We build 50 Hz combined-cycle power stations and need a heavy-duty industrial gas turbine of our own, delivered on its shipping frame.
Our sites have little room or skilled labour for erection, so the machine must arrive assembled.

1. Drive a 50 Hz generator directly at 3,000 rpm and give at least 400 MW continuously on natural gas.
2. Fit the generator's half coupling: 16 studs of 70 mm on a 770 mm circle, and a 440 mm spigot.
3. Send the exhaust straight into the boiler behind the machine. The duct has 48 holes of 33 mm on a 4,640 mm circle.
4. Use our existing fuel heads, which travel separately. Each burns at most 1.5 kg/s and closes a port of up to 650 mm, bolted on with 12 x M24 on 720 mm.
5. Start and follow the grid's load without compressor surge.
6. Ship complete with the rotor inside, in one lift: at most 440 t and 12.0 x 5.5 x 5.5 m (length, width, height). Lifting and carriage load it downward with up to 1.5 times its weight. The rotor must neither turn nor rattle.
7. All pipe and combustor ports must travel closed.
8. The hot casings must be free to grow while the shaft stays in line with the generator.
9. For service, the casings must open without lifting the rotor, and the combustion liners must come out with the casings shut.
10. The site supplies lubricating oil at 2 bar (M60 x 2 ports), control oil at 160 bar (M18 x 1.5 ports) and 24 V DC. Air pipes have ASME B16.5 flanges.
11. We need 12 machines a year.
12. The works cost should stay under EUR 45 million a machine.

# The design

## What the site and the road fix

I size the machine for 446 MW, to leave room above the 400 MW. At 3,000 rpm (314 rad/s) that is 1.42 MN m at the coupling. The compressor takes about another 415 MW (850 kg/s x 1.05 kJ/kg K x 465 K), so the turbine sends 2.7 MN m through the middle of the rotor.

The second load case is the journey. About 371 t rests on four legs, a little over half of it on the rear pair. I take 1.0 MN a leg, or 1.5 MN with the carriage factor.

The boiler stands straight behind the exhaust, so the generator goes at the cold inlet end. A drive from the hot end would put a shaft through the exhaust duct.

## Main choices

| Question | Chosen | Rejected, and why |
|---|---|---|
| Combustors | 16 cans | 14 would burn 1.48 kg/s each, at the heads' limit. 18 on the same 4,000 mm circle would stand 695 mm apart, less than the 720 mm bolt circle |
| Turbine | 4 stages | With 3, each must drop the pressure 2.8 times instead of 2.2 |
| Rotor | Wheels clamped by tie bolts | One forging would need one steel for both cold and hot ends |
| Rear support | Legs pinned at both ends | A sliding foot under 1 MN drags on the casing with 200 kN at a friction of 0.2 |
| Stator vane drive | One cylinder and a crank beam for three rows | Three cylinders would have to be kept in step by their valves |

At 43 % efficiency, an estimate, the fuel is 446 / 0.43 / 50 MJ/kg = 20.7 kg/s. Sixteen heads burn 1.3 kg/s each.

## Getting 850 kg/s in, and keeping it stable

The inlet annulus runs from radius 630 to 1,340 mm, which is 4.4 m². Air at 1.2 kg/m³ enters at about 160 m/s. The first blade tips run at 1.323 m x 314 = 415 m/s. Fourteen stages at 1.25 each give a pressure ratio near 23.

For starting and part load the inlet guide vanes and three stator rows turn. Each row has 20 vanes. A 100 x 56 mm cylinder at 160 bar gives 86 kN on its rod side and 125 kN on its full piston.

From stage 2 on, a quarter row of blades is one piece: 52 packets instead of 768 single blades, which serves the cost aim. Slits between neighbours leave springy leaves, so that each root can seat by itself. The price is that one damaged blade scraps its packet.

## A rotor held by friction

Twelve M90 bolts hold each stack to the mid section. Each is stretched to 2.6 MN, or 465 MPa over the thread's 5,590 mm². Bare steel at a friction of 0.15 would carry 12 x 2.6 x 0.15 x 0.42 m = 2.0 MN m, which is too little. The clamped faces must therefore be sprayed with carbide, which the model doesn't call for yet: at 0.4 they carry 5.2 MN m, nearly twice the steady need. That friction, and the peak torque of a generator short circuit, must be established before release.

The hot wheels and the mid section are tool steel H13 at 40 HRC, which still yields at about 800 MPa at 480 °C. Nickel alloy forgings would have more margin, but the cost aim decides against them. The wheels' stresses at trip speed must still be worked out, and each wheel spun there before stacking, with its blading or equal weights in the slots.

The rotor weighs about 105 t. Two tilting-pad journals 560 mm in diameter, with pads 340 mm wide, carry 515 kN each, or 2.7 MPa of projected area.

## Casings that open round the rotor

Five casings are bolted end to end and split level with the shaft. Only the lower halves have spigots, so each upper half lifts straight off. The bearings have caps of their own.

The plain wall of the turbine casing is 100 mm thick at a bore radius of 2,050 mm, so 23 bar stresses it to 47 MPa. Between split bolts 155 mm apart the pressure pulls with 2.3 x 2,050 x 155 = 0.73 MN. An M72 bolt of alloy 718 stretched to 600 MPa holds 2.1 MN, against 0.73 x 230 / 112 = 1.5 MN with prying. The foremost bolt stands 280 mm from the casing's front joint and takes 1.7 MN before prying: another must go in ahead of it.

An inner shell carries the nozzles and shrouds and is free to grow inside the outer wall. At the exhaust, stainless shields and blower air keep the gas off the struts and the hub that carry the rear bearing.

## Standing hot on a cold frame

The front legs are fixed and the rear ones stand 8,540 mm behind them. At a mean rise of 250 K the casing grows 8,540 x 0.000012 x 250 = 26 mm. A rear leg with 1,300 mm between its pins then leans 1.1 degrees and lowers its end by 0.26 mm. Keys under both ends slide in slots with 0.5 mm a side and hold the centre line.

The frame is two welded cross bases tied by two long beams. The beams go on late, because they would bar the way to the lower cans.

## Materials and processes at twelve a year

| Pieces | Material | Process and what it asks |
|---|---|---|
| Inlet and compressor casings, cone | Ductile iron | Sand cast from foam patterns used once, so no lasting tooling; stock on bored faces |
| Discharge and turbine casings, inner shell, barrel | 42CrMo4 | As above; preheat where welded |
| Exhaust casing, hub, struts | Cast steel | As above |
| Shafts, cold compressor wheels | 34CrNiMo6 | Turned, slotted |
| Hot wheels, spacers, mid section, tie bolts | H13 | Turned, hardened, ground on the fits |
| Compressor blades and vanes | 17-4PH; stainless 420 from stage 10 | Milled |
| Buckets, nozzles, first two shroud rows | Alloy 625 | Investment cast, machined |
| Exhaust shields | Stainless 310 | Rolled and welded, or cast |
| Vane levers with bushes | Bronze CuAl10 | Investment cast; replaced from outside |
| Frame | S355 | Cut plate and sawn beams, welded; seats milled afterwards |

Bought in: bolts, nuts, keys, shoulder screws, servo cylinders, probes, hose couplings and end plugs.

## Order of assembly

1. Weld the bases and mill their seats; pin on the rear legs.
2. Set the lower casing halves from the exhaust forward, with vanes, nozzles and shrouds already in them. Fit the front legs.
3. Lay in the lower bearings, lower in the bladed rotor, then close the bearings.
4. Close the upper halves.
5. Push sleeves, crossfire tubes and liners in through the can ports; blank the ports.
6. Fit the vane drives, instruments, long beams, inlet cone, oil drain and rotor lock.

## Check against the brief

| Need | Verdict |
|---|---|
| 1. 400 MW continuously | **Missed as specified.** The gas path is sized for 446 MW, but alloy 625 buckets, at an estimated 180 to 330 MPa at the foot, will creep at full firing. They must be poured in a precipitation-hardened nickel alloy, and its creep life worked out, before the rotor first runs: cast 625 can yield at 275 MPa even cold |
| 2, 3. Coupling and duct | Coupling met: 16 holes of 70 mm on 770 mm, and a 440 mm recess. Duct missed: the casing's 48 holes stand 7.3 degrees apart and 12 across the split. They must be drilled at 7.5 throughout, and the split flange trimmed for their nuts |
| 4. Fuel heads | Met: 1.3 kg/s each of the 1.5 allowed; 650 mm ports with 12 x M24 on 720 mm |
| 5. No surge | To be tested, once the surge margin is worked out |
| 6. Size and mass | Met: 10.9 x 4.94 x 4.96 m; 393 t, to be weighed |
| 6. Lift at 1.5 times weight | To be proof-loaded: with the sling against its head, a front trunnion sees 1.2 MN x 330 mm over 2,490,000 mm³, or about 160 MPa, at the flange's edge. That is too near ductile iron's yield of about 250 MPa: the trunnion's neck must be cast deep enough to halve the stress, and its head deeper still, to keep the sling on. For carriage, the legs and frame must still be worked out at 1.5 MN a leg |
| 6. Rotor locked | Partly met. Two screws of 50 kN stop it turning, but hold it lengthwise only to about a tenth of its weight; carriage must stay below that until a stronger bar, its bolts and the screws are sized for the journey's lengthwise push, which the carrier must name. The downward load keeps it on its lower pads |
| 7. Ports closed | Met, by covers, blanks, plugs and caps. The open inlet and exhaust annuli, and a 40 mm cable hole on top of the exhaust casing, still need covering |
| 8. Growth and alignment | To be tested hot, after working out how far warm legs lift the bearings |
| 9. Service | Met: the rotor stays in its own capped bearings, and 480 mm liners pass the sleeves' 568 mm bores. For the lower cans the long beams must come off first, and the two lowest liners must be tilted on their way out, or they would meet the floor |
| 10. Supplies | Partly met: the oil ports and 24 V are as asked. The exhaust frame also needs a blower from the site, and its port is a plain 250 mm opening without an ASME flange. It must get a 10 inch class 150 one. Can the site supply the blower? |
| 11. Twelve a year | Served by foam patterns; capacity to be planned |
| 12. Cost | Not costed; steel wheels, blade packets and foam patterns serve it |

Other weak spots:

- The long first blades should bend at about 90 Hz and the next two rows at 112 Hz, only a tenth clear of twice running speed. This must be measured.
- The thrust pads have no levelling links and rely on equal heights, whose tolerance must be worked out.
- The compressor's diffuser triples its area in 620 mm, which is steep. Its flow must be worked out, and the passage lengthened if it stalls.

To be done next, as the model that follows still lacks these changes:

1. Holding up its release: buckets, wheel stresses, duct holes, blower flange, front trunnions, rotor lock, rotor friction, foremost split bolts, leg and frame loads, diffuser, surge margin, lift of the bearings by warm legs, thrust pad tolerance.
2. Can follow, before shipping: wheel spins, covers for the open annuli and the cable hole, the buyer's answer on the blower.

design.py (build123d, millimetres) builds the pieces and their assembly, and ends with product, the parts list, where each made piece names the folder of its shop programs. Its other words: bodies: what moves as one, the first standing still; joins: how the copies of a body hold; joints: a tree, each at 0 in the pose drawn; stops: copies that meet at the end of a range; loops: pins that close a linkage; couples: gears, screws, belts and cables; order: each copy with the way it comes from, and how far; show: about six seconds of the product at work; yearly: how many are made in a year; spec: the ratings, loads, sizes and flows of such a product; drives: what moves each axis; harnesses: wires and cables with their ends, holds and runs, cut to length. Part 1 of 7:

FILE: design.py
"""Heavy-duty single-shaft gas turbine, 446 MW at 3000 rpm, on its shipping frame with ports blanked and rotor locked.

x runs along the shaft toward the inlet, from the middle of the combustor covers. Whatever surrounds the shaft has its
origin there, on the axis. Sections are (x, radius) or (x, radius, fillet). Clock angles run from +y toward +z.
"""
from math import asin, atan2, cos, degrees, pi, radians, sin, sqrt, tan
from typing import NamedTuple

from build123d import *


# ================================================================ kinds of size
FINE_PITCH = {18: 1.5, 60: 2, 72: 6, 90: 6}
PITCH = {12: 1.75, 16: 2, 20: 2.5, 24: 3, 27: 3, 30: 3.5, 36: 4, 42: 4.5, 48: 5, 56: 5.5, 64: 6} | FINE_PITCH  # ISO 261
CLEARANCE = {12: 13.5, 16: 17.5, 20: 22, 24: 26, 27: 30, 30: 33, 36: 39, 42: 45, 48: 52, 56: 62, 64: 70, 72: 78}  # ISO 273 medium
HEXAGON = {12: (18, 7.5), 16: (24, 10), 18: (27, 11.5), 20: (30, 12.5), 24: (36, 15), 27: (41, 17), 30: (46, 18.7), 36: (55, 22.5), 42: (65, 26),
           48: (75, 30), 56: (85, 35), 60: (90, 38), 64: (95, 40), 72: (105, 45)}  # ISO 4017: across flats, height
FITTED, FIT_OVER, FIT_REACH = "Fitted bolt", 2, 20  # after DIN 609: its thicker shank crosses the joint in a reamed hole, as a dowel
PLUG, PLUG_HEAD = "Screw plug", {18: (23, 4, 17, 8), 60: (68, 5, 36, 20)}  # DIN 910: collar and its height, hexagon and its height
UPPER, LOWER = 1, -1
NEAR, FAR = SIDES = (-1, 1)
UP, DOWN = (Align.CENTER, Align.CENTER, Align.MIN), (Align.CENTER, Align.CENTER, Align.MAX)
ACROSS, ALONG = Plane.YZ.location, Plane.XZ.location  # upright plates, across the shaft and along it


class Holes(NamedTuple):
    """Like holes. Each spot lies in a mouth, with z pointing out of the metal."""
    spots: list
    d: float
    depth: float
    kind: str = "drill"  # or "point": drawn with the drill's cone; "bore"; or "tap": then depth is the thread's
    seat: tuple = ()  # counterbore: diameter, depth
    through: bool = False
    faced: float = 0  # on a casting, a pad so wide round the mouth is milled flat for the bolt's head

    def drilled_on(self, d, depth):
        """These tapped holes, and finer ones from their floors on to that depth."""
        floor = self.depth + 3 * PITCH[self.d]
        return [self, Holes([s * Pos(0, 0, -floor) for s in self.spots], d, depth - floor)]

    def within(self, half):
        return self._replace(spots=[s for s in self.spots if (s * Pos(0, 0, -self.depth / 2)).position.Z * half > 0])


class Bolting(NamedTuple):
    """Like bolts that clamp one piece to another, which is tapped. Each spot lies under a head."""
    spots: list
    size: int
    length: int
    grip: float
    kind: str = "Bolt"  # or FITTED, or PLUG
    hot: bool = False  # of alloy 718, which keeps its preload at 480 C; a collar spreads it on the casing

    def name(self):
        return f"{self.kind} M{self.size}x{self.length}"

    def at(self, places):
        return self._replace(spots=[place * spot for place in places for spot in self.spots])

    def clear(self):
        d, how = (self.size + FIT_OVER, "bore") if self.kind == FITTED else (CLEARANCE[self.size], "drill")
        return Holes(self.spots, d, self.grip, how, faced=round((1.9 if self.hot else 1.8) * self.size))

    def from_joint(self):
        return Holes([s * Pos(0, 0, -self.grip) * Rot(180, 0, 0) for s in self.spots], CLEARANCE[self.size], self.grip)

    def sunk(self, depth):
        """Counterbores with room for a socket, and the holes to their floors."""
        return [Holes([s * Pos(0, 0, depth) for s in self.spots], round(2.1 * self.size, -1), depth, "bore"), self.from_joint()]

    def tapped(self, through=0):
        depth = through or self.length - self.grip + 2 * PITCH[self.size]
        seat = (self.size + FIT_OVER, FIT_REACH + 2) if self.kind == FITTED else ()
        return Holes([s * Pos(0, 0, -self.grip) for s in self.spots], self.size, depth, "tap", seat, through > 0)


class Plate(NamedTuple):
    """A flat piece about z = 0. The outline is a list of corners, or a diameter."""
    outline: object
    t: float
    holes: tuple = ()


class Row(NamedTuple):
    """A row of airfoils. Thickness and camber are parts of the chord; twist is added to the stagger at the tip."""
    x: float
    width: float
    count: int
    stagger: float = 0
    twist: float = 0
    thick: float = 0.09
    camber: float = 0.06
    fill: float = 0.86  # the airfoil's share of the width
    taper: float = 0.5  # what a twisted one keeps of its thickness at the tip


class Slots(NamedTuple):
    """Like slots along the shaft; the outline is that of an upright one."""
    outline: list
    front: float
    rear: float
    angles: list


class Flange(NamedTuple):
    """An upright casing joint."""
    x: float
    r: float
    t: float
    spigot_r: float


class Port(NamedTuple):
    """Like flanged openings, each under a blank."""
    spots: list
    d: float
    bore: float
    depth: float
    bolts: Bolting
    fold: int = 1  # the flange has so many tapped holes for each bolt of its blank

    def circle(self):
        return self.bolts.at([Rot(0, 0, a / len(self.bolts.spots)) for a in spaced(self.fold, 0)])


class Rods(NamedTuple):
    """Lock rods, screwed into a casing's end. Each crosses its grooves along their floors, in a notch of one segment of every ring, which it keys."""
    floor: list  # the cone of the floors, from front to rear
    mouth: float
    length: float
    d: int
    thread: int
    angles: list

    def at(self, x):
        """A spot on each, with z toward the mouth."""
        (front, front_r), (rear, rear_r) = self.floor
        way = 1 if self.mouth == front else -1
        lean = degrees(atan2(way * (front - rear), way * (front_r - rear_r)))
        return [radial(x, radius_at(self.floor, x) - 0.6 * self.d, a) * Rot(0, lean, 0) for a in self.angles]

    def heads(self):
        return [spot * Pos(0, 0, -self.thread / 6) for spot in self.at(self.mouth)]

    def holes(self):
        mouths = [head * Pos(0, 0, self.thread / 2) for head in self.heads()]
        return Holes(mouths, self.thread, 1.75 * self.thread, "tap").drilled_on(self.d, self.length + self.thread)


class FaceSeal(NamedTuple):
    """Two folded half rings lie in a groove of a rear face. The air in their folds presses them on the face beyond the gap, which they follow by 2.5 either way."""
    x: float
    gap: float
    bore_r: float

    def section(self):
        return span(self.x - self.gap, self.x - self.gap + FACE_SEAL_T, self.bore_r + PLAY, self.bore_r + FACE_SEAL_W)

    def slits(self):
        """From the outside and from the bore in turn."""
        (rear, inner), _, (_, outer), _ = self.section()
        reaches = (inner + FOLD_WEB, outer + FACE_SEAL_LOBE), (inner - FACE_SEAL_LOBE, outer - FOLD_WEB)
        return [span(x, x + FOLD_SLIT, *reaches[k % 2]) for k in range(FOLDS) for x in [rear + FACE_SEAL_NOSE + k * (FOLD_SLIT + FOLD_LEAF)]]

    def depth(self):
        return FACE_SEAL_T - self.gap + PLAY

    def groove(self):
        return span(self.x - 1, self.x + self.depth(), self.bore_r, self.bore_r + FACE_SEAL_W + FACE_SEAL_AIR)

    def socket(self):
        """For the lobe that keeps each half from turning."""
        return Holes([axial(self.x, self.bore_r + FACE_SEAL_W + FACE_SEAL_LOBE / 4, a, -1) for a in spaced(2)], FACE_SEAL_LOBE + 2 * FACE_SEAL_AIR, self.depth())


def clock(angle):
    return Rot(angle - 90, 0, 0)


def radial(x, r, angle):
    """A spot whose z points away from the shaft."""
    return clock(angle) * Pos(x, 0, r)


def axial(x, r, angle, way=1):
    """A spot whose z points along the shaft."""
    return radial(x, r, angle) * Rot(0, 90 * way, 0)


def lengthwise(x, y, z, way=1):
    return Pos(x, y, z) * Rot(0, 90 * way, 0)


def sideways(x, y, z):
    """A spot whose z points level, away from the middle of the machine."""
    return Pos(x, y, z) * Rot(-90 if y > 0 else 90, 0, 0)


def spaced(count, first=None):
    """Even clock angles, astride the casing split unless the first is given."""
    return [(180 / count if first is None else first) + 360 * k / count for k in range(count)]


def on_halves(count, margin):
    """Even clock angles on each casing half, clear of the split flanges."""
    return [start + margin + (180 - 2 * margin) * k / (count - 1) for start in (0, 180) for k in range(count)]


def circle_of(d, count, z=0, first=None):
    return [Rot(0, 0, a) * Pos(d / 2, 0, z) for a in spaced(count, first)]


def span(u0, u1, v0, v1):
    return [(u0, v0), (u1, v0), (u1, v1), (u0, v1)]


def oblong(w, h):
    return span(-w / 2, w / 2, -h / 2, h / 2)


def both_sides(points):
    """A half outline and its image across the first axis."""
    return [*points, *[(u, -v, *r) for u, v, *r in reversed(points)]]


def both_ends(points, middle=0):
    """A half outline and its image across the second axis."""
    return [*[(middle + u, v, *r) for u, v, *r in points], *[(middle - u, v, *r) for u, v, *r in reversed(points)]]


def image(points, middle):
    return [(2 * middle - u, v) for u, v in reversed(points)]


def radius_at(line, x):
    """The radius at x of a wall that is listed from front to rear."""
    (x0, r0), (x1, r1) = next((pair for pair in zip(line, line[1:]) if x >= pair[1][0]), line[-2:])
    return r0 + (r1 - r0) * (x - x0) / (x1 - x0)


def stretch(line, front, rear, off=0):
    """That wall from front to rear, moved outward by off."""
    return [(x, radius_at(line, x) + off) for x in (front, *[x for x, _ in line if rear < x < front], rear)]


def teeth(first, pitch, count, root_r, tip_r, land=4):
    """The fins of a labyrinth, from the front."""
    return [p for k in range(count) for p in both_ends([(land / 2, root_r), (land / 2, tip_r)], first - k * pitch)]


# ================================================================ main sizes
SHAFT_Z = 2570
SHAFT, FLOOR = Pos(0, 0, SHAFT_Z), Pos(0, 0, -SHAFT_Z)
PLAY, SEGMENT_GAP = 0.2, 0.01  # round roots, hooks and tongues; degrees between the packets of a wheel
INLET_JOINT = Flange(3400, 1600, 90, 1440)
COMPRESSOR_JOINT = Flange(1370, 1600, 110, 1420)
TURBINE_JOINT = Flange(-750, 2340, 100, 2160)
EXHAUST_JOINT = Flange(-3100, 2390, 90, 2160)
SPIGOT, SPIGOT_W = 10, 40  # on the lower halves only, so that each upper half lifts off by itself
BELL_X, BELL_R = 4940, 1910
CONE_X, CONE_R, CONE_MOUTH_R = 5620, 1285, 1160
REAR_X = -4980

# ---------------------------------------------------------------- compressor: 14 stages, 4.4 m2 at the inlet
TIP = [(3900, 1340), (3560, 1340), (2200, 1130), (1370, 1050), (60, 1000)]
HUB = [(3900, 630), (3560, 630), (2200, 820), (1370, 875), (60, 910)]
TIP_GAP = 3
PACKETS = 4  # from stage 2 the airfoils of a quarter row are one piece, and from stage 4 untwisted
# Thick feet and thin tips tune the long blades: at speed stages 1 to 3 first bend at 90, 112 and 112 Hz, a tenth clear of twice the running speed.
BLADES = {1: Row(3410, 260, 24, 30, 28, 0.1, -0.05, taper=0.3), 2: Row(2920, 170, 32, 34, 22, 0.13, -0.05, taper=0.25),
          3: Row(2572, 130, 40, 38, 16, 0.09, -0.05),
          **{stage: Row(x, width, count, 45, camber=-0.06) for stage, (x, width, count) in enumerate(
              [(2270, 110, 48), (2020, 100, 52), (1795, 90, 56), (1450, 90, 56), (1215, 76, 64), (1040, 70, 64),
               (875, 66, 68), (660, 60, 72), (510, 60, 72), (360, 60, 72), (210, 60, 72)], 4)}}
VANES = {stage: Row(x, width, count, -32) for stage, (x, width, count) in enumerate(
    [(2140, 90, 52), (1905, 84, 56), (1690, 76, 60), (1300, 70, 64), (1125, 66, 68), (955, 62, 72), (795, 58, 72),
     (585, 54, 76), (435, 54, 76), (285, 54, 76), (135, 54, 76)], 4)}
PLATFORM, PLATFORM_SLIT = 22, 1
LEAF_SHARES = (1 / 15, 1 / 6)  # two slits leave a springy leaf between neighbours, so that each root seats by itself: its thickness and its ends, in parts of the width
DOVETAIL = [(12, 6), (12, -4), (21, -20), (21, -26)]  # under each airfoil: half width, height over the wheel's seat
FIRST_DOVETAIL = [(26, 6), (26, -10), (44, -42), (44, -56)]
HOOK_NECK, HOOK_HEAD, HOOK_LIP = 25, 20, 10
VANE_SEGMENT_GAP = 0.25  # degrees at a quarter's free end: a vane ring may run 250 K warmer than its casing
# A lug at its other end lies in a pocket of the split face. Once the upper half is off, the lower segments roll out round the rotor.
VANE_LUG_W, VANE_LUG_H, VANE_LUG_REACH = 28, 20, 16
RIGHT, LEFT = 1, -1
FRONT_FLOOR, REAR_FLOOR = [stretch(TIP, *ends, HOOK_NECK + HOOK_HEAD) for ends in ((2200, COMPRESSOR_JOINT.x), (COMPRESSOR_JOINT.x, TIP[-1][0]))]

# ---------------------------------------------------------------- turbine: 4 stages
HOT_TIP = [(-1380, 1400), (-1815, 1400), (-2045, 1520), (-2290, 1520), (-2550, 1680), (-2820, 1680), (-3140, 1860), (-3435, 1860)]
SHELL_FRONT, SHELL_REAR = HOT_TIP[0][0], HOT_TIP[-1][0]
HOT_HUB = 1130
HOT_GAP, FIN_GAP = {1: 7, 2: 9, 3: 10, 4: 10}, {2: 8, 3: 10, 4: 12}  # cold, over the buckets and the spacers
SEGMENTS = 8  # the airfoils of an eighth of a row are one casting
SHROUDS = {1: SEGMENTS, 2: SEGMENTS, 3: 4, 4: 4}
HOT_SEGMENT_GAP = 0.3  # degrees to an eighth, that close as the rings heat; air purges them, without strip seals
HOT_RODS = Rods([(SHELL_FRONT, 1480), (SHELL_REAR, 2000)], SHELL_REAR, 2090, 30, 36, spaced(SEGMENTS))  # a nozzle segment presses on its rod with 60 kN
NOZZLES = {1: Row(-1491, 220, 48, -58, 0, 0.17, -0.11, 0.66), 2: Row(-1930, 230, 40, -58, 0, 0.17, -0.11, 0.64),
           3: Row(-2420, 260, 40, -52, 0, 0.14, -0.11, 0.7), 4: Row(-2980, 320, 40, -44, 0, 0.11, -0.11, 0.72)}  # throats of 0.4, 0.8, 1.7 and 3.1 m2
BUCKETS = {1: Row(-1705, 170, 72), 2: Row(-2165, 190, 72), 3: Row(-2680, 210, 72), 4: Row(-3300, 240, 72)}
BUCKET_FOILS = {  # chord, thickness, camber and stagger, at even steps from the foot to the tip
    1: [(150, 38, 40, 8), (142, 26, 33, 18), (136, 19, 26, 28)],
    2: [(168, 42, 40, 8), (148, 23, 30, 21), (138, 14, 20, 35)],
    3: [(188, 44, 38, 8), (160, 24, 29, 19), (146, 15, 20, 32), (140, 10, 12, 46)],
    4: [(216, 44, 36, 8), (176, 21, 27, 22), (154, 11, 17, 38), (144, 6, 8, 52)]}
BUCKET_POINTS = (12, 1, 6, 3)
BUCKET_SHIFT = 4  # the airfoil stands so far off its root, to balance the platform
RIM_R, COVER_R, FIN_R = 1010, 985, 1001
FIR_TREE = [(22, 105), (22, -10), (35, -26, 6), (17, -38, 3), (30, -56, 6), (12, -68, 3), (20, -80, 12), (20, -90)]  # from the shank down
AIR_CHANNEL = 20  # a half round under each root, which eases the foot of the wheel's posts
# Radial air passages: the place on the camber line, in chords ahead of its middle, and the diameter.
# The film holes of stages 1 and 2, of their nozzles' trailing edges, of the liners' ends and all over the transition pieces are drilled but not drawn.
BUCKET_AIR = {1: [(0.38, 6), (0.29, 8), (0.2, 8), (0.1, 8), (0, 8), (-0.1, 8), (-0.2, 8), (-0.29, 6), (-0.36, 5)],
              2: [(0.34, 5), (0.23, 6), (0.12, 6), (0, 6), (-0.12, 6), (-0.23, 6), (-0.33, 4)],
              3: [(0.24, 4), (0.08, 5), (-0.08, 5), (-0.24, 4)], 4: []}
NOZZLE_AIR = {1: [(0.32, 16), (0.22, 20), (0.11, 22), (0, 22), (-0.13, 22), (-0.26, 18), (-0.38, 12)],
              2: [(0.3, 14), (0.16, 20), (0, 20), (-0.18, 18), (-0.36, 12)], 3: [(0.26, 14), (0, 20), (-0.28, 14)], 4: []}
# A nozzle's passages close up toward the outer band, and the first vanes are set round by half a degree: so those of the end vanes too open into the channel.
PASSAGE_FAN, NOZZLE_LAG, PURGE_D = 0.9, {1: 0.5, 2: 0, 3: 0, 4: 0}, 10
FEED_D, FEED_LEAN, FILM_COOLED, FILM_D = {1: 70, 2: 50, 3: 40}, 35, (1, 2), 1.2  # two holes in the inner shell feed each cooled segment
BAND, RAIL_T, RAIL_W, COOLED_RAIL_W = 25, 16, 80, 164  # between a segment's two rails lies its air channel
BUCKET_PLATFORM_T, SKIRT_T, SKIRT_LEAF = 20, 12, 6  # only a leaf in the cool skirt behind the shanks ties one bucket to the next
WING_L, WING_R, WING_TS = 45, 1093, (4, 16)  # a platform's wings reach under the nozzles
DIAPHRAGM_T, SEAL_LAND_W, SEAL_RAIL_R = 40, 170, 1050
FACE_SEAL_T, FACE_SEAL_W, FACE_SEAL_LOBE, FACE_SEAL_AIR, FACE_SEAL_GAP = 36, 40, 12, 0.3, 0.8  # the last, degrees between the halves
FACE_SEAL_NOSE, FOLDS, FOLD_SLIT, FOLD_LEAF, FOLD_WEB = 12, 5, 3, 1.2, 2
LOBE_RELIEF_D = 3  # each side of the lobe's neck, so that it clears the corners of its socket
BARREL_SEAL = FaceSeal(SHELL_FRONT + 2, 3, SEAL_RAIL_R - 8)  # on the first nozzle's rail
SHELL_SEAL = FaceSeal(SHELL_REAR, 5, 1910)  # on the exhaust casing's rib: it shuts the room that feeds the third nozzle

# ---------------------------------------------------------------- rotor stack
BORE_R, PILOT_R, PILOT_L, PILOT_GRIP, CLAMP_R = 150, 330, 12, 0.04, 510
TIE_R, TIE_D, TIES = 420, 90, 12  # each is stretched to 2.6 MN by a tensioner, which grips the thread beyond its nut
TIE_SOCKET_D = 92
TIE_SHANK_D = TIE_SOCKET_D - 0.1  # fitted in the mid section only
TIE_HOLE, TIE_HOLE_R = TIE_SOCKET_D + 1, TIE_R - 0.5  # a wheel warmed by 100 K slides on with 0.5 all round; once cold, it backs the bolts as they are flung outward
TIE_SOCKET, TIE_ENGAGED, TIE_THREADS, TIE_PROUD = 80, 120, (140, 200), 175
TIE_CREST_D = TIE_D - 0.1  # ISO 965, class 6g
TIE_NUT_AF, TIE_NUT_H = 130, 72  # DIN 934 M90
STACK_FRONT, DRUM_FRONT, DRUM_REAR, STACK_REAR = 3540, 95, -1570, -3620
RETAINER_T, DRUM_END_T, STUB_R = 25, 280, 290
WEB_SHARE, WEB_AHEAD, HAUNCH = 0.3, 0.05, 0.6  # a compressor wheel's web: thickness and place ahead of the middle, in parts of its rim; slope under the rim
AIR_HOLE_R, AIR_HOLE_D = 780, 40  # discharge air passes the barrel, the drum's flange, the wheels and the spacers to the roots of the cooled buckets
HUB_SWELL, WEB_RELIEF, SPACER_WEB_T = 50, 25, 90  # a turbine wheel's solid hub stands out from its rim, and its web stands back
JOURNAL_R, FRONT_BEARING, REAR_BEARING, SHAFT_END = 280, 4450, -4230, -4520
COLLAR_X, COLLAR_T, COLLAR_R = 4930, 100, 470
SPEED_X = COLLAR_X + 25
SPEED_MARKS = Holes([radial(SPEED_X, COLLAR_R, a) for a in spaced(12)], 20, 12)  # 600 pulses a second
COUPLING_X, COUPLING_T, COUPLING_R, COUPLING_BOLT_R, LOCK_BOLT_R = 5690, 130, 480, 385, 430
LOCK_ANGLES = spaced(8, 0)
COUPLING_HOLES = [Holes([axial(COUPLING_X, COUPLING_BOLT_R, a) for a in spaced(16)], 70, COUPLING_T, "bore"),  # for the generator's fitted studs
                  Holes([lengthwise(COUPLING_X, 0, 0)], 440, 20, "bore"),  # for its spigot
                  Holes([axial(COUPLING_X, LOCK_BOLT_R, a) for a in LOCK_ANGLES], 30, 50, "tap")]  # for the lock plate
DRUM_ENDS = [axial(x, TIE_R, a, way) for x, way in ((DRUM_FRONT, 1), (DRUM_REAR, -1)) for a in spaced(TIES)]
DRUM_THREADS = Holes([end * Pos(0, 0, -TIE_SOCKET) for end in DRUM_ENDS], TIE_D, TIE_THREADS[0], "tap")
DRUM_WAIST_R, DRUM_FLANGE_XS, DRUM_RIM_X = 700, (-1550, -1590), -1520
DRUM_HOLES = [Holes(DRUM_ENDS, TIE_SOCKET_D, TIE_SOCKET, "bore"), Holes([axial(DRUM_FLANGE_XS[0], 880, a) for a in spaced(2 * TIES)], AIR_HOLE_D, 45),
              Holes([radial(x, DRUM_WAIST_R, a) for x in (-420, -1280) for a in spaced(TIES, 0)], 36, 45, "tap")]  # the last, for balance weights

# ---------------------------------------------------------------- bearings
HOUSING_R, THROAT_R, SUMP_R, SUMP_X, SUMP_W = 600, 320, 520, 275, 70
SHELL_R, SHELL_BORE_R, SHELL_W, SHELL_NIP = 420, 345, 400, 0.02  # the cap nips the shell
KEY_L, KEY_W, KEY_H = 56, 20, 12  # DIN 6885 A; it lies in the housing's split and stops a shell, carrier or seal turning
PAD_W, PAD_ARC, OIL_FILM = 340, 72, 0.35
PAD_BORE_R, PAD_BACK_R = JOURNAL_R + 0.55, 300  # a pad is bored wider than it stands, and rocks on a back that is rounder than the shell
PAD_SHIFT = PAD_BORE_R - JOURNAL_R - OIL_FILM
SHELL_SECTION = both_ends([(30, SHELL_R - 15), (30, SHELL_R + SHELL_NIP), (SHELL_W / 2 - 0.1, SHELL_R + SHELL_NIP),
                           (SHELL_W / 2 - 0.1, JOURNAL_R + 3), (PAD_W / 2 + PLAY, JOURNAL_R + 3), (PAD_W / 2 + PLAY, SHELL_BORE_R)])
OIL_FEED_D, OIL_BRANCH_D = 56, 32
KEEPER_D, KEEPER_L, KEEPER_THREAD, KEEPER_THREAD_L, KEEPER_HEAD = 20, 40, 16, 22, (30, 14)  # shoulder screw ISO 7379
PAD_ANGLES, KEEPER_R = (45, 135), SHELL_BORE_R - 2
KEEPERS = [radial(0, KEEPER_R, a) for a in PAD_ANGLES]  # each is tight in its pad, and loose in the shell
SHELL_HOLES = [Holes([radial(0, SHELL_R, a) for a in PAD_ANGLES], KEEPER_D + 0.5, 85, seat=(40, SHELL_R - KEEPER_R - KEEPER_L + 0.5)),
               Holes([radial(0, SHELL_R, a) for a in (5, 90, 175)], 20, 85)]  # oil, into the gaps between the pads
SEAL_XS, SEAL_GROOVE_R, SEAL_GROOVE_W = (5210, FRONT_BEARING - 355, REAR_BEARING + 355), 360, 40
SEAL_SECTION = [*both_ends([(-40, 295), (-40, THROAT_R - PLAY), (0.1 - SEAL_GROOVE_W / 2, THROAT_R - PLAY),
                            (0.1 - SEAL_GROOVE_W / 2, SEAL_GROOVE_R - 0.1)]), *teeth(32, 16, 5, 295, JOURNAL_R + 0.6, 3)]
THRUST_PADS, THRUST_PAD_T, THRUST_PAD_R = 6, 44, (300, 465)
THRUST_LEAD, THRUST_TRAIL = 29, 21  # degrees of a pad before and behind its pivot
THRUST_PIVOT_R, THRUST_STUD, THRUST_CROWN_R, THRUST_LIFT = 385, (60, 20), 1000, 4  # a pad tilts on the crowned end of its stud, with its back clear of the carrier
THRUST_STUD_R = THRUST_STUD[0] / 2 - 0.15
CARRIER_FACE = COLLAR_T / 2 + PLAY + THRUST_PAD_T + THRUST_LIFT
CARRIER_BACK, CARRIER_RIM, CARRIER_FEED = 180, 85, 145
CARRIER_SECTION = [(CARRIER_FACE, THRUST_PAD_R[0]), *[(x, THRUST_PAD_R[1] + 0.3) for x in (CARRIER_FACE, CARRIER_RIM)], (CARRIER_RIM, SUMP_R - 0.1),
                   *both_ends([(-18, SUMP_R - 0.1), (-18, SUMP_R - 25)], CARRIER_FEED), *[(CARRIER_BACK - 0.05, r) for r in (SUMP_R - 0.1, JOURNAL_R + 0.6)],
                   *[(CARRIER_BACK - 15, r) for r in (JOURNAL_R + 0.6, THRUST_PAD_R[0])]]  # its rim keeps the pads from swivelling
SHELL_NOTCH, SEAL_NOTCH, CARRIER_NOTCH = [(x, r - HOOK_HEAD) for x, r in ((110, SHELL_R), (0, SEAL_GROOVE_R), (103, SUMP_R))]  # for stop keys
THRUST_PIVOTS = [axial(CARRIER_FACE, THRUST_PIVOT_R, a, -1) for a in spaced(THRUST_PADS)[:THRUST_PADS // 2]]
CARRIER_HOLES = [Holes(THRUST_PIVOTS, THRUST_STUD[0], THRUST_STUD[1] - THRUST_LIFT, "bore"),
                 Holes([radial(CARRIER_FEED, SUMP_R, a) for a in spaced(THRUST_PADS)[:THRUST_PADS // 2]], 18, 225)]  # oil goes in to the shaft, and the collar flings it out between the pads

# ---------------------------------------------------------------- variable vanes: row 0 is the inlet guide row
STEMS = 20  # to a row
VARIABLE = {0: Row(3700, 250, STEMS, -22, camber=-0.03), 1: Row(3110, 190, STEMS, -32), 2: Row(2730, 150, STEMS, -32),
            3: Row(2415, 140, STEMS, -32)}  # staggers at half travel
VANE_TRAVEL = {0: 40, 1: 36, 2: 31, 3: 25}
LEVER_WAY = {0: 1, 1: -1, 2: -1, 3: -1}
VANE_GAP, STEM_D, STEM_SQUARE, BUTTON_D, BUTTON_DEPTH = 6, 48, 32, 80, 20
# A stem's flanged bush, its lever and its lock are one bronze casting
# Two tabs are staked into notches of the stem. Prised back, they let the worn piece be drawn off from outside; vane and casing stay whole.
BUSH_D, BUSH_L = 60, {0: 55, 1: 240, 2: 240, 3: 240}
TAB_W, TAB_T, TAB_H, TAB_SET, STEM_END = 22, 3, 14, 4, 24
SPINDLE_D, SPINDLE_R = 24, 610  # a guide vane's inner end turns in a groove of the hub fairing
BAND_R, STEM_SEAT_R, STEM_TOP_R = 1420, 1417, 1506
STANDOFF, STEM_BOSS_D = {0: 0, 1: 120, 2: 120, 3: 120}, 90  # a stator row's levers stand on bosses, and its ring on feet
LEVER_L, LEVER_T, LEVER_HUB_D, LEVER_END_D = 120, 20, 72, 36
KNOB_D, KNOB_H, KNOB_NECK_D, KNOB_R, KNOB_PLAY = 20, 12, 16, 1465, 0.5
RING_T, RING_BORE_R, RING_R, RING_SLOT_R, RING_EAR_Y, RING_EAR_H = 50, 1405, 1480, 1450, 1600, 50
RING_FEET, RING_FOOT_ARC = 8, 4
RING_GROWTH, RING_SIDE_PLAY = 1.5, 0.3  # the casing may run 95 K warmer than a ring
RING_X = {row: VARIABLE[row].x + LEVER_WAY[row] * (LEVER_L - 4) for row in VARIABLE}
RING_BOLTS = {row: Bolting([Pos(0, side * (1520 + off), RING_EAR_H) for side in SIDES], 30, 80, RING_EAR_H) for row, off in STANDOFF.items()}
RING_ARM = {0: 2000, 1: 1750, 2: 1750, 3: 1750}
RING_STAY_W = 70  # it props the guide ring's long arm, and meets the ring between two levers
RING_SWING = {row: 2 * degrees(atan2(LEVER_L * sin(radians(VANE_TRAVEL[row] / 2)), KNOB_R + STANDOFF[row])) for row in VARIABLE}
RING_TURN = {row: LEVER_WAY[row] * RING_SWING[row] / 2 for row in VARIABLE}
ARM_TURN = {row: Rot(360 / STEMS if row == 0 else 0, 0, 0) for row in VARIABLE}  # from the ring's split, which lies at the casing's
RING_PLACE = {row: Pos(RING_X[row], 0, 0) * Rot(RING_TURN[row], 0, 0) for row in VARIABLE}
RING_PIN = {row: (RING_PLACE[row] * ARM_TURN[row] * Pos(0, -RING_ARM[row], -RING_EAR_H)).position for row in VARIABLE}
PIN_D, PIN_L, PIN_THREAD, PIN_THREAD_L, PIN_HEAD = 50, 42, 42, 44, (68, 28)  # shoulder screw in the form of ISO 7379
LINK_T, LINK_EYE_D, LINK_W, LINK_NECK_L, LINK_ROD_D = 40, 96, 44, 110, 36
LINK_L = {0: 520, 1: 950, 2: 950, 3: 950}
CRANK_Y, CRANK_Z, CRANK_SIDE, CRANK_ENDS = -1560, -1020, 150, (2200, 3180)
LINK_Y = {0: -1930, 1: CRANK_Y - 280, 2: CRANK_Y - 242, 3: CRANK_Y - 196}
DRIVE_PIN = {row: Vector(RING_X[row], LINK_Y[row],
                         RING_PIN[row].Z + LEVER_WAY[row] * sqrt(LINK_L[row] ** 2 - (LINK_Y[row] - RING_PIN[row].Y) ** 2))
             for row in VARIABLE}
RAM_PIN = Vector(2830, DRIVE_PIN[3].Y, DRIVE_PIN[3].Z)
RAM_EYE = Vector(RAM_PIN.X, RAM_PIN.Y, 360)
CRANK_PINS = [DRIVE_PIN[1], DRIVE_PIN[2], DRIVE_PIN[3], RAM_PIN]
CRANK_PIVOTS = [lengthwise(x, CRANK_Y, CRANK_Z, way) for x, way in zip(CRANK_ENDS, (-1, 1))]
LUG_T = 60
BARREL_D, ROD_D, TIE_ROD_D, GUIDE_STROKE, STATOR_STROKE = 150, 56, 20, 104, 64
VALVE_BLOCK, VALVE_PLACE = (110, 120, 150), Pos(85, -85, -240)


def pin_seat(point):
    """The rear face of the ring, crank or eye whose middle is at this point."""
    return lengthwise(point.X - RING_T / 2, point.Y, point.Z, -1)


def crank_arm(pin):
    """Seen from the front, about the beam's axis."""
    y, z, eye, side = pin.Y - CRANK_Y, pin.Z - CRANK_Z, LINK_EYE_D / 2, CRANK_SIDE / 2
    return Plate([(-side, 10 - side), (y - eye, z - eye, 30), (y - eye, z + eye, 30), (-side, side - 10)], RING_T,
                 (Holes([Pos(y, z, RING_T / 2)], PIN_THREAD, RING_T, "tap", through=True),))


CRANK_ARM = {row: crank_arm(DRIVE_PIN[row]) for row in (1, 2, 3)}
CRANK_HOLES = [Holes(CRANK_PIVOTS, PIN_THREAD, PIN_THREAD_L + 6, "tap")]

# ---------------------------------------------------------------- combustors: z of a can points out of its port
# On site the fuel heads, each with its igniter and flame scanner, take the place of the port covers.
CANS, CAN_R, CAN_LEAN = 16, 2000, 30
COVER_D, COVER_T, CAN_BOSS_D, CAN_BORE = 824, 15, 770, 600
CAN_SPOTS = [radial(0, CAN_R, a) * Rot(0, 90 - CAN_LEAN, 0) * Pos(0, 0, -COVER_T) for a in spaced(CANS)]
TOP_CAN = radial(0, CAN_R, 90) * Rot(0, 90 - CAN_LEAN, 0) * Pos(0, 0, -COVER_T)
COVER_BOLTS = Bolting(circle_of(720, 12, COVER_T), 24, 50, COVER_T)
VENTED_CAN, COVER_VENT = 7, Bolting([Pos(130, 210, COVER_T)], 60, 20, 0, kind=PLUG)  # for dry air in storage
# Sections of the cans are (radius, z)
SLEEVE_SEAT, SLEEVE_R, SLEEVE_BORE_R, SLEEVE_L = (650, 20), 292, 284, 925
SLEEVE_SECTION = [(SLEEVE_BORE_R, 0), *[(SLEEVE_SEAT[0] / 2 - 0.5, z) for z in (0, -SLEEVE_SEAT[1])], (SLEEVE_R, -SLEEVE_SEAT[1]),
                  (SLEEVE_R, -SLEEVE_L), (SLEEVE_BORE_R, -SLEEVE_L)]  # plenum air enters at the open rear end
LINER_R, LINER_WALL, LINER_L, CAP_Z, CAP_T = 240, 4, 1055, -290, 12
LINER_FINGERS, FINGER_SLOT = 36, (3, 70)
DILUTION_Z, DILUTION_D, DILUTION_ANGLES = -930, 40, spaced(4)  # air for the second stage of the flame
BURNER_R, BURNER_D, BURNER_WALL, BURNER_L = 158, 136, 6, 150
BURNER_ANGLES = spaced(5, 0)
BURNERS = [Rot(0, 0, 18), *[Rot(0, 0, a) * Pos(BURNER_R, 0, 0) for a in BURNER_ANGLES]]
FUEL_STEM_D, SWIRL_VANES, SWIRL_VANE = 60, 6, [(-13, -180), (-8, -180), (13, -210), (8, -210)]
CAP_ARM_T, CAP_LUG_R, CAP_LUG_H = 16, 310, 12
CAP_ARM = [*[(BURNER_R + BURNER_D / 2 - 4, z) for z in (CAP_Z, -160)], (230, -PLAY), (CAP_LUG_R, -PLAY), (CAP_LUG_R, -CAP_LUG_H),
           *[(SLEEVE_BORE_R - 0.5, z) for z in (-CAP_LUG_H, -40)], (LINER_R, CAP_Z)]
FUEL_HOLES = [Holes([burner * Pos(0, 0, -PLAY) for burner in BURNERS], 24, 135),  # down each stem, and out ahead of the swirler
              Holes([burner * sideways(0, FUEL_STEM_D / 2, -120) for burner in BURNERS], 8, FUEL_STEM_D)]
CROSSFIRE_Z, CROSSFIRE_D, CROSSFIRE_WALL = -400, 50, 6
# A tube's groove is held in a keyhole of one liner, and its neck slides in that of the next.
# With a liner drawn back by the keyhole's length the whole tube passes, out of the next one's way.
NECK_D, NECK_L, NECK_FLOAT, KEYHOLE_L, BEAD_L, BEAD_LEAD, BEAD_GROOVE = 44, 18, 4, 7, 7.2, 2, 5.7
CROSSFIRE_LEAN = degrees(asin(sin(radians(180 / CANS)) * sin(radians(CAN_LEAN))))
CROSSFIRE_AT = (TOP_CAN * Pos(0, 0, CROSSFIRE_Z)).position
CROSSFIRE_L = round(2 * (CROSSFIRE_AT.Z * sin(radians(180 / CANS)) - LINER_R / cos(radians(CROSSFIRE_LEAN)) - NECK_FLOAT + NECK_L))
CROSSFIRE_PLACES = [radial(CROSSFIRE_AT.X, CROSSFIRE_AT.Z * cos(radians(180 / CANS)), a) for a in spaced(CANS, 0)]
CROSSFIRE_WAYS = [Plane(TOP_CAN.inverse() * clock(90 - side * 180 / CANS)).y_dir * side for side in SIDES]  # from a can to its neighbours
SLEEVE_HOLES = [Holes([Plane(Vector(0, 0, CROSSFIRE_Z) + way * (SLEEVE_R + 5), z_dir=way).location for way in CROSSFIRE_WAYS], CROSSFIRE_D + 0.5, 25)]
TRANSITION_MOUTH, TRANSITION_WALL, FRAME_T, FRAME_EAR_R = 1008, 10, 16, 1595
TRANSITION_BORE_R, FUNNEL_R, FUNNEL_L = LINER_R - 2, LINER_R + 8, 16  # a cast funnel leads the liner into its bored seat
LINER_SEAT = Holes([TOP_CAN * Pos(0, 0, -TRANSITION_MOUTH)], 2 * LINER_R + 1, 66, "bore")
TRANSITION_REACH, FRAME_W, FRAME_RS = 760, 530, (HOT_HUB - 18, HOT_TIP[0][1] + 38)
SHELL_FACE, FRAME_EAR = SHELL_FRONT + FRAME_T / 2, (160, 24)  # the frame lies in a recess of the inner shell, which keeps it from swivelling on its bolt
TRANSITION_BOLT = Bolting([axial(SHELL_FACE + FRAME_EAR[1], 1555, 90)], 30, 60, FRAME_EAR[1], hot=True)
TRANSITION_BOLTS = TRANSITION_BOLT.at([clock(a) for a in spaced(CANS)])

# ---------------------------------------------------------------- blanked ports
# Each is tapped for all the studs of its pipe flange; a shipping blank takes four bolts.
LARGE_D, LARGE_BOLTS = 483, Bolting(circle_of(432, 4, COVER_T, 75), 24, 50, COVER_T)  # ASME B16.5, 12 inch class 150: oil, and air at 5 bar
COOLING_D, COOLING_BOLTS = 445, Bolting(circle_of(387, 4, COVER_T, 78.75), 27, 55, COVER_T)  # ASME B16.5, 10 inch class 300: air at 11 bar, 330 C
SMALL_D, SMALL_BOLTS = 356, Bolting(circle_of(292, 4, COVER_T), 27, 55, COVER_T)  # ASME B16.5, 6 inch class 600: air to 23 bar, 480 C
BLEED_ANGLES = spaced(4)
FRONT_BLEEDS = Port([radial(1700, 1770, a) for a in BLEED_ANGLES], LARGE_D, 305, 490, LARGE_BOLTS, 3)
REAR_BLEEDS = Port([radial(980, 1690, a) for a in BLEED_ANGLES[::2]], SMALL_D, 154, 450, SMALL_BOLTS, 3)
PORT_FLANGE_T, BLEED_BOSS = 60, (440, 340)
FRONT_COOLING = Port([radial(-1960, 2210, 226)], COOLING_D, 254, 190, COOLING_BOLTS, 4)
REAR_COOLING = Port([radial(-2790, 2200, 203)], SMALL_D, 154, 170, SMALL_BOLTS, 3)
MANWAY_T = 50
MANWAY = Port([radial(-1320, 2190, 211)], 660, 420, 180, Bolting(circle_of(580, 12, MANWAY_T), 30, 110, MANWAY_T, hot=True))
MANWAY_BLEED = Port([MANWAY.spots[0] * Pos(0, 0, MANWAY_T)], SMALL_D, 154, MANWAY_T, SMALL_BOLTS, 3)  # discharge air, to warm the inlet
MANWAY_COVER = Plate(MANWAY.d, MANWAY_T, (MANWAY.bolts.at([Pos(0, 0, -MANWAY_T / 2)]).clear(), Holes([Pos(0, 0, MANWAY_T / 2)], MANWAY_BLEED.bore, MANWAY_T),
                                          MANWAY_BLEED.circle().at([Pos(0, 0, MANWAY_T / 2)]).tapped(MANWAY_T)))
REAR_OIL = Port([radial(REAR_BEARING, 2170, 270)], LARGE_D, 40, 120, LARGE_BOLTS, 3)  # the site's feed pipe runs inside its drain pipe
SHELL_PIN_X, SHELL_PIN_D, SHELL_PIN_L, SHELL_PIN_HEAD = -2410, 100, 270, (215, 30)
SHELL_PINS = Port([radial(SHELL_PIN_X, 2200, a) for a in (90, 270)], 320, SHELL_PIN_D, 160,
                  Bolting(circle_of(170, 3, SHELL_PIN_HEAD[1]), 20, 60, SHELL_PIN_HEAD[1]))


# ---------------------------------------------------------------- casing bolts: the joints are metal to metal, with sealing compound
def ring_bolts(joint, r, angles, size, length, hot=False):
    return Bolting([axial(joint.x + joint.t, r, a) for a in angles], size, length, joint.t, hot=hot)


INLET_BOLTS = ring_bolts(INLET_JOINT, 1530, on_halves(9, 13), 48, 160)
COMPRESSOR_BOLTS = ring_bolts(COMPRESSOR_JOINT, 1530, [a for a in on_halves(33, 12) if all(abs(a - b) > 10 for b in BLEED_ANGLES)], 48, 180)
TURBINE_BOLTS = ring_bolts(TURBINE_JOINT, 2268, on_halves(44, 8.5), 56, 180, hot=True)
EXHAUST_BOLTS = ring_bolts(EXHAUST_JOINT, 2310, on_halves(18, 8), 48, 160)
TURBINE_RING_T = 200
TALL_FLANGE, LOW_FLANGE, CONE_LUG_H, BRIDGE_H = 250, 150, 100, 45  # a split flange's height on each half


def split_bolts(places, size, grip, head=LOWER, fitted=2, hot=False, engaged=1.5):
    """Bolts through the split flanges of both sides; the first two locate the upper half."""
    spots, length = [Pos(x, side * y, head * grip) * Rot(90 - 90 * head, 0, 0) for x, y in places for side in SIDES], int(round(grip + engaged * size, -1))
    kinds = [Bolting(spots[:fitted], size, length + FIT_REACH, grip, FITTED, hot), Bolting(spots[fitted:], size, length, grip, hot=hot)]
    return [bolting for bolting in kinds if bolting.spots]


PLENUM_CORNER = (45, 1221)


def on_cone(along, out):
    """A place in the split: so far along the inside of the plenum's cone, and so far out from it."""
    offset = Vector(out, along).rotate(Axis.Z, CAN_LEAN)
    return round(PLENUM_CORNER[0] + offset.X), round(PLENUM_CORNER[1] + offset.Y)


INLET_SPLIT = split_bolts([(3990, 1540), (4600, 1770), (4720, 1780)], 48, LOW_FLANGE)
VANE_SPLIT = split_bolts([(3220, 1495), (2870, 1495), (2510, 1495)], 48, LOW_FLANGE, fitted=0)
COMPRESSOR_SPLIT = split_bolts([(1450, 1680), *[(1720 + 130 * k, 1465) for k in range(4)]], 48, TALL_FLANGE)
# The hot bolts of the splits are stretched to 600 MPa. The plenum's cone pulls on the waist with 4.1 MN a side.
DISCHARGE_SPLIT = split_bolts([(1270, 1680), *[(1040 - 130 * k, 1435) for k in range(4)]], 48, TALL_FLANGE, hot=True, engaged=1.7)
WAIST_SPLIT = split_bolts([(425, 1175), (270, 1175)], 72, TALL_FLANGE, fitted=0, hot=True)  # sunk into the wall
SHOULDER_SPLIT = split_bolts([on_cone(30, 180), on_cone(190, 180)], 72, TALL_FLANGE, fitted=0, hot=True)
PLENUM_SPLIT = split_bolts([(-550, 2270), (-415, 2270)], 64, TALL_FLANGE, fitted=0, hot=True)
CONE_SPLIT = [*split_bolts([on_cone(290, -105)], 72, LOW_FLANGE, fitted=0, hot=True),
              *split_bolts([on_cone(930, -85)], 56, CONE_LUG_H, fitted=0, hot=True)]  # inside, reached through the can ports
BRIDGE_PLACES = (565, 755)
BRIDGE_SPLIT = split_bolts([on_cone(along, 55) for along in BRIDGE_PLACES], 42, BRIDGE_H, fitted=0, hot=True)  # sunk into the wall between two can ports
TURBINE_SPLIT = split_bolts([(-1030, 2260), *[(-1185 - 155 * k, 2218) for k in range(12)]], 72, TALL_FLANGE, hot=True)
EXHAUST_SPLIT = split_bolts([(-3380 - 480 * k, 2215) for k in range(4)], 48, LOW_FLANGE, UPPER)
SHELL_SPLIT = split_bolts([(-1500, 1700), (-2050, 1820), (-2450, 1915)], 48, LOW_FLANGE, UPPER, hot=True, engaged=1.7)

# ---------------------------------------------------------------- inlet casing
INLET_OUTSIDE = [(BELL_X, BELL_R), (4860, BELL_R), (4860, 1850), (4560, 1450, 500), (3900, BAND_R),
                 (INLET_JOINT.x + INLET_JOINT.t, BAND_R, 25), (INLET_JOINT.x + INLET_JOINT.t, INLET_JOINT.r), (INLET_JOINT.x, INLET_JOINT.r)]
BELL_CENTRE, BELL_BEND_R = (4290, 1957), 600  # the bend of the bell's inside is drawn in chords
BELL_BEND = [(BELL_CENTRE[0] + BELL_BEND_R * sin(radians(a)), BELL_CENTRE[1] - BELL_BEND_R * cos(radians(a))) for a in range(55, 0, -5)]
INLET_INSIDE = [(BELL_X, 1840), *BELL_BEND, *stretch(TIP, 3900, INLET_JOINT.x)]
INLET_FLANGES = [([(4860, 1850), (4490, 1850, 30), (4450, 1620, 30), (3910, 1620, 30)], LOW_FLANGE)]
HUB_FACE_X, HUB_FACE_R, HUB_MOUTH_R, HOUSING_X, HOUSING_REAR = 4900, 975, 850, 5250, 4050
FAIRING_ENDS, FAIRING_R, FAIRING_BORE_R, FAIRING_T, FAIRING_SKIN = (3570, 3830), HUB[0][1], 520, 20, 40  # under the guide vanes
HUB_SKIN = [(FAIRING_ENDS[1], FAIRING_BORE_R), (FAIRING_ENDS[1], FAIRING_R), (3900, FAIRING_R), (4075, 662), (HUB_FACE_X, HUB_FACE_R), (HUB_FACE_X, HUB_MOUTH_R),
            (4770, HUB_MOUTH_R)]
FRONT_THROAT = [(HOUSING_X, HOUSING_R), (HOUSING_X, THROAT_R), (HOUSING_REAR, THROAT_R)]
INLET_HUB = {LOWER: [*HUB_SKIN, (4300, 675, 25), (4300, HOUSING_R, 25), *FRONT_THROAT, (HOUSING_REAR, FAIRING_BORE_R, 40)],
             UPPER: [*HUB_SKIN, (4300, 675), *[(HOUSING_REAR - 10, r) for r in (590, FAIRING_BORE_R)]]}
CAP_WAIST_R = 490
FRONT_CAP = [*FRONT_THROAT, (HOUSING_REAR, 560), (4250, 560), (4280, CAP_WAIST_R), (4700, CAP_WAIST_R), (4700, HOUSING_R)]
FRONT_CAP_FLANGE = [(HOUSING_X, 715), (4770, 715), (4690, 630), (4320, 630)]
FRONT_CAP_SPLIT = split_bolts([(5170, 655), (4840, 655), (4400, 560)], 48, LOW_FLANGE, UPPER)
FAIRING_LAND_R = STUB_R + 1.5  # the flange closes round the shaft, and keeps the compressor's suction off the oil seal
FAIRING_WEEP = Holes([axial(FAIRING_ENDS[1] - FAIRING_T, FAIRING_BORE_R - 4, 90, -1)], 12, FAIRING_T)  # for water that gathers ahead of it
FAIRING_SECTION = [*[(x, FAIRING_R) for x in FAIRING_ENDS], (FAIRING_ENDS[1], FAIRING_LAND_R), (FAIRING_ENDS[1] - FAIRING_T, FAIRING_LAND_R),
                   (FAIRING_ENDS[1] - FAIRING_T, FAIRING_R - FAIRING_SKIN), (FAIRING_ENDS[0], FAIRING_R - FAIRING_SKIN)]
FAIRING_BOLTS = Bolting([axial(FAIRING_ENDS[1] - FAIRING_T, 555, a, -1) for a in spaced(4)], 20, 60, FAIRING_T)
INLET_STRUTS, INLET_STRUT_X, INLET_STRUT = spaced(9, 30), 4450, (720, 110)
STRUT_ROOM = [(4000, 620), (4850, 930), (4850, 1760), (4700, 1570), (4450, 1410), (4000, 1380)]
BELL_HOLES = Holes([axial(BELL_X - 20, 1785, a + side * 4.5) for a in INLET_STRUTS for side in SIDES], 33, 140)  # for the inlet duct
BELL_BOSSES = [spot * Pos(0, 0, 1 - BELL_HOLES.depth) * Rot(180, 0, 0) for spot in BELL_HOLES.spots]
# The front bearings take 26 L/s of oil by two feeds. It leaves by one falling bore in the keel, which then runs under half full.
KEEL_R, KEEL_ARC = HUB_MOUTH_R - 10, 60
KEEL = [(4160, 450), (HOUSING_X, 450), (HOUSING_X, KEEL_R), (HUB_FACE_X, KEEL_R), (HUB_FACE_X, 920), (4160, 650)]  # solid down to the hub's wall
DRAIN_R, DRAIN_D, DRAIN_L, DRAIN_FALL = 705, 200, 1110, 7
DRAIN_MOUTH = lengthwise(HOUSING_X, 0, -DRAIN_R)
DRAIN_LINE = [(HOUSING_X, DRAIN_R), (HOUSING_REAR, DRAIN_R - (HOUSING_X - HOUSING_REAR) * tan(radians(DRAIN_FALL)))]
DRAIN_DROPS = [(SEAL_XS[0] - 65, (-60, 0, 60), 50), (FRONT_BEARING + 250, (-45, 45), 80)]  # behind the front seal and ahead of the journal: x, ys, diameter
DROP_R = THROAT_R - 15  # behind the journal the drain ends in the sump itself

COLLAR_WELL = (150, 340, 40)  # under the thrust collar: length, width, corner radius
CONE_BOLTS = Bolting([axial(HUB_FACE_X + 50, HUB_MOUTH_R + 45, a) for a in spaced(6)], 30, 90, 50)
RIM_BOLTS = Bolting([axial(CONE_X, 1230, a) for a in spaced(9, 20)[:4] + spaced(9, 20)[5:]], 30, 40, 0)
RIM_HOLES = Holes([axial(CONE_X, 1230, a) for a in spaced(54)], 16, 24, "tap")  # for the inlet plenum's inner wall
CONE_TAPPINGS = Holes([radial(5320, 1160, a) for a in spaced(len(INLET_STRUTS), 10)], 22, 100)  # for the site's inlet probes
CONE_SECTION = [(HUB_FACE_X, HUB_FACE_R), (5300, 1127, 2500), (CONE_X - 20, CONE_R), (CONE_X, CONE_R), (CONE_X, CONE_MOUTH_R), (5540, CONE_MOUTH_R),
                (5490, 1172), (5300, 1075), (HUB_FACE_X + 50, 942, 20), (HUB_FACE_X + 50, HUB_MOUTH_R), (HUB_FACE_X, HUB_MOUTH_R)]
DUCT_R, DUCT_D, DUCT_X, DUCT_FLANGE_T, DUCT_FOOT = 800, DRAIN_D + 40, 5615, 30, (250, 390, 80)
MOUTH_D, MOUTH_BORE, MOUTH_L, MOUTH_FLOOR, CAP_D, CAP_SKIRT, CAP_GRIP = 380, 340, 195, 25, 406, (40, 8), 0.06
DUCT_BOLTS = Bolting([lengthwise(HOUSING_X + DUCT_FLANGE_T, side * 160, -DRAIN_R) for side in SIDES], 20, 60, DUCT_FLANGE_T)
DUCT_MOUTH = lengthwise(DUCT_X, 0, -DUCT_R)
FEED_R, FEED_ANGLES = 640, (247.5, 292.5)
FEED_PLUG = Bolting([axial(HOUSING_X, FEED_R, a) for a in FEED_ANGLES], 60, 20, 0, kind=PLUG)  # ISO 6149-1, for the site's oil pipes
SMALL_LOOP, LARGE_LOOP = (135, 42), (180, 55)  # cast lifting loops: radii of the ring and of its twelve-sided bar
TRUNNION_NECK, TRUNNION_HEAD = ((320, 240, 90), 700), ((390, 300, 110), 50)  # width, height and corner radius; depth
GIB_W, GIB_PLAY, GIB_LEAD, LEG_PADS = 120, 0.5, (8, 20), ((4100, 4520), (-850, -470))

# ---------------------------------------------------------------- transport lock
LOCK_PLATE_T, LOCK_BAR_X, LOCK_BAR_T, LOCK_WEB_T, LOCK_BAR_Y, LOCK_FOOT_W = 60, 5890, 100, 40, 1240, 165
LOCK_BACK_X, LOCK_FOOT_Z, LOCK_RIB_Z = LOCK_BAR_X - LOCK_BAR_T, (-75, 270), 50
LOCK_PLATE_PLACE = lengthwise(COUPLING_X + LOCK_PLATE_T / 2, 0, 0)
LOCK_PLATE_BOLTS = Bolting(circle_of(2 * LOCK_BOLT_R, len(LOCK_ANGLES), LOCK_PLATE_T / 2, 0), 30, 100, LOCK_PLATE_T)
LOCK_PLATE = Plate(920, LOCK_PLATE_T, (LOCK_PLATE_BOLTS.clear(), Holes([Pos(0, 0, LOCK_PLATE_T / 2)], 500, LOCK_PLATE_T)))
LOCK_WEB = both_ends([*[(LOCK_BAR_Y, z) for z in LOCK_FOOT_Z], (1180, 450, 130)])
LOCK_BAR_BOLTS = Bolting([lengthwise(LOCK_BACK_X + LOCK_WEB_T, side * 1195, 160) for side in SIDES], 30, 260, LOCK_BACK_X + LOCK_WEB_T - CONE_X)
LOCK_SCREWS = Bolting([lengthwise(COUPLING_X + LOCK_PLATE_T + 150, side * 290, 0) for side in SIDES], 36, 150, 10)

# ---------------------------------------------------------------- compressor and discharge casings
COMPRESSOR_OUTSIDE = [(INLET_JOINT.x, INLET_JOINT.r), (INLET_JOINT.x - INLET_JOINT.t, INLET_JOINT.r), (INLET_JOINT.x - INLET_JOINT.t, BAND_R, 25),
                      (2240, BAND_R), (2200, 1400), (COMPRESSOR_JOINT.x + COMPRESSOR_JOINT.t, 1400, 25),
                      (COMPRESSOR_JOINT.x + COMPRESSOR_JOINT.t, COMPRESSOR_JOINT.r), (COMPRESSOR_JOINT.x, COMPRESSOR_JOINT.r)]
COMPRESSOR_INSIDE = stretch(TIP, INLET_JOINT.x, COMPRESSOR_JOINT.x)
COMPRESSOR_FLANGES = [([(3330, 1560), (2190, 1560)], LOW_FLANGE),
                      ([(2190, 1530, 20), (1660, 1530, 30), (1620, 1750, 30), (COMPRESSOR_JOINT.x, 1750)], TALL_FLANGE)]
FRONT_GALLERY, FRONT_SLOT = [(2150, 1235, 30), (2150, 1325, 30), (1500, 1325, 30), (1500, 1185, 30)], span(1580, 1610, 1040, 1230)
DISCHARGE_OUTSIDE = [(COMPRESSOR_JOINT.x, COMPRESSOR_JOINT.r), (COMPRESSOR_JOINT.x - COMPRESSOR_JOINT.t, COMPRESSOR_JOINT.r),
                     (COMPRESSOR_JOINT.x - COMPRESSOR_JOINT.t, 1370, 30), (640, 1370, 80), (440, 1190, 80), (190, 1190, 80), (-382, 2180, 60),
                     (TURBINE_JOINT.x + TURBINE_JOINT.t, 2180, 15), (TURBINE_JOINT.x + TURBINE_JOINT.t, TURBINE_JOINT.r), (TURBINE_JOINT.x, TURBINE_JOINT.r)]
BARREL_R = 1130
DISCHARGE_INSIDE = [*stretch(TIP, COMPRESSOR_JOINT.x, TIP[-1][0]), *[(x, BARREL_R + 0.1) for x in (TIP[-1][0], PLENUM_CORNER[0])], PLENUM_CORNER, (-445, 2070, 60),
                    (TURBINE_JOINT.x, 2070)]  # a recess centres the barrel
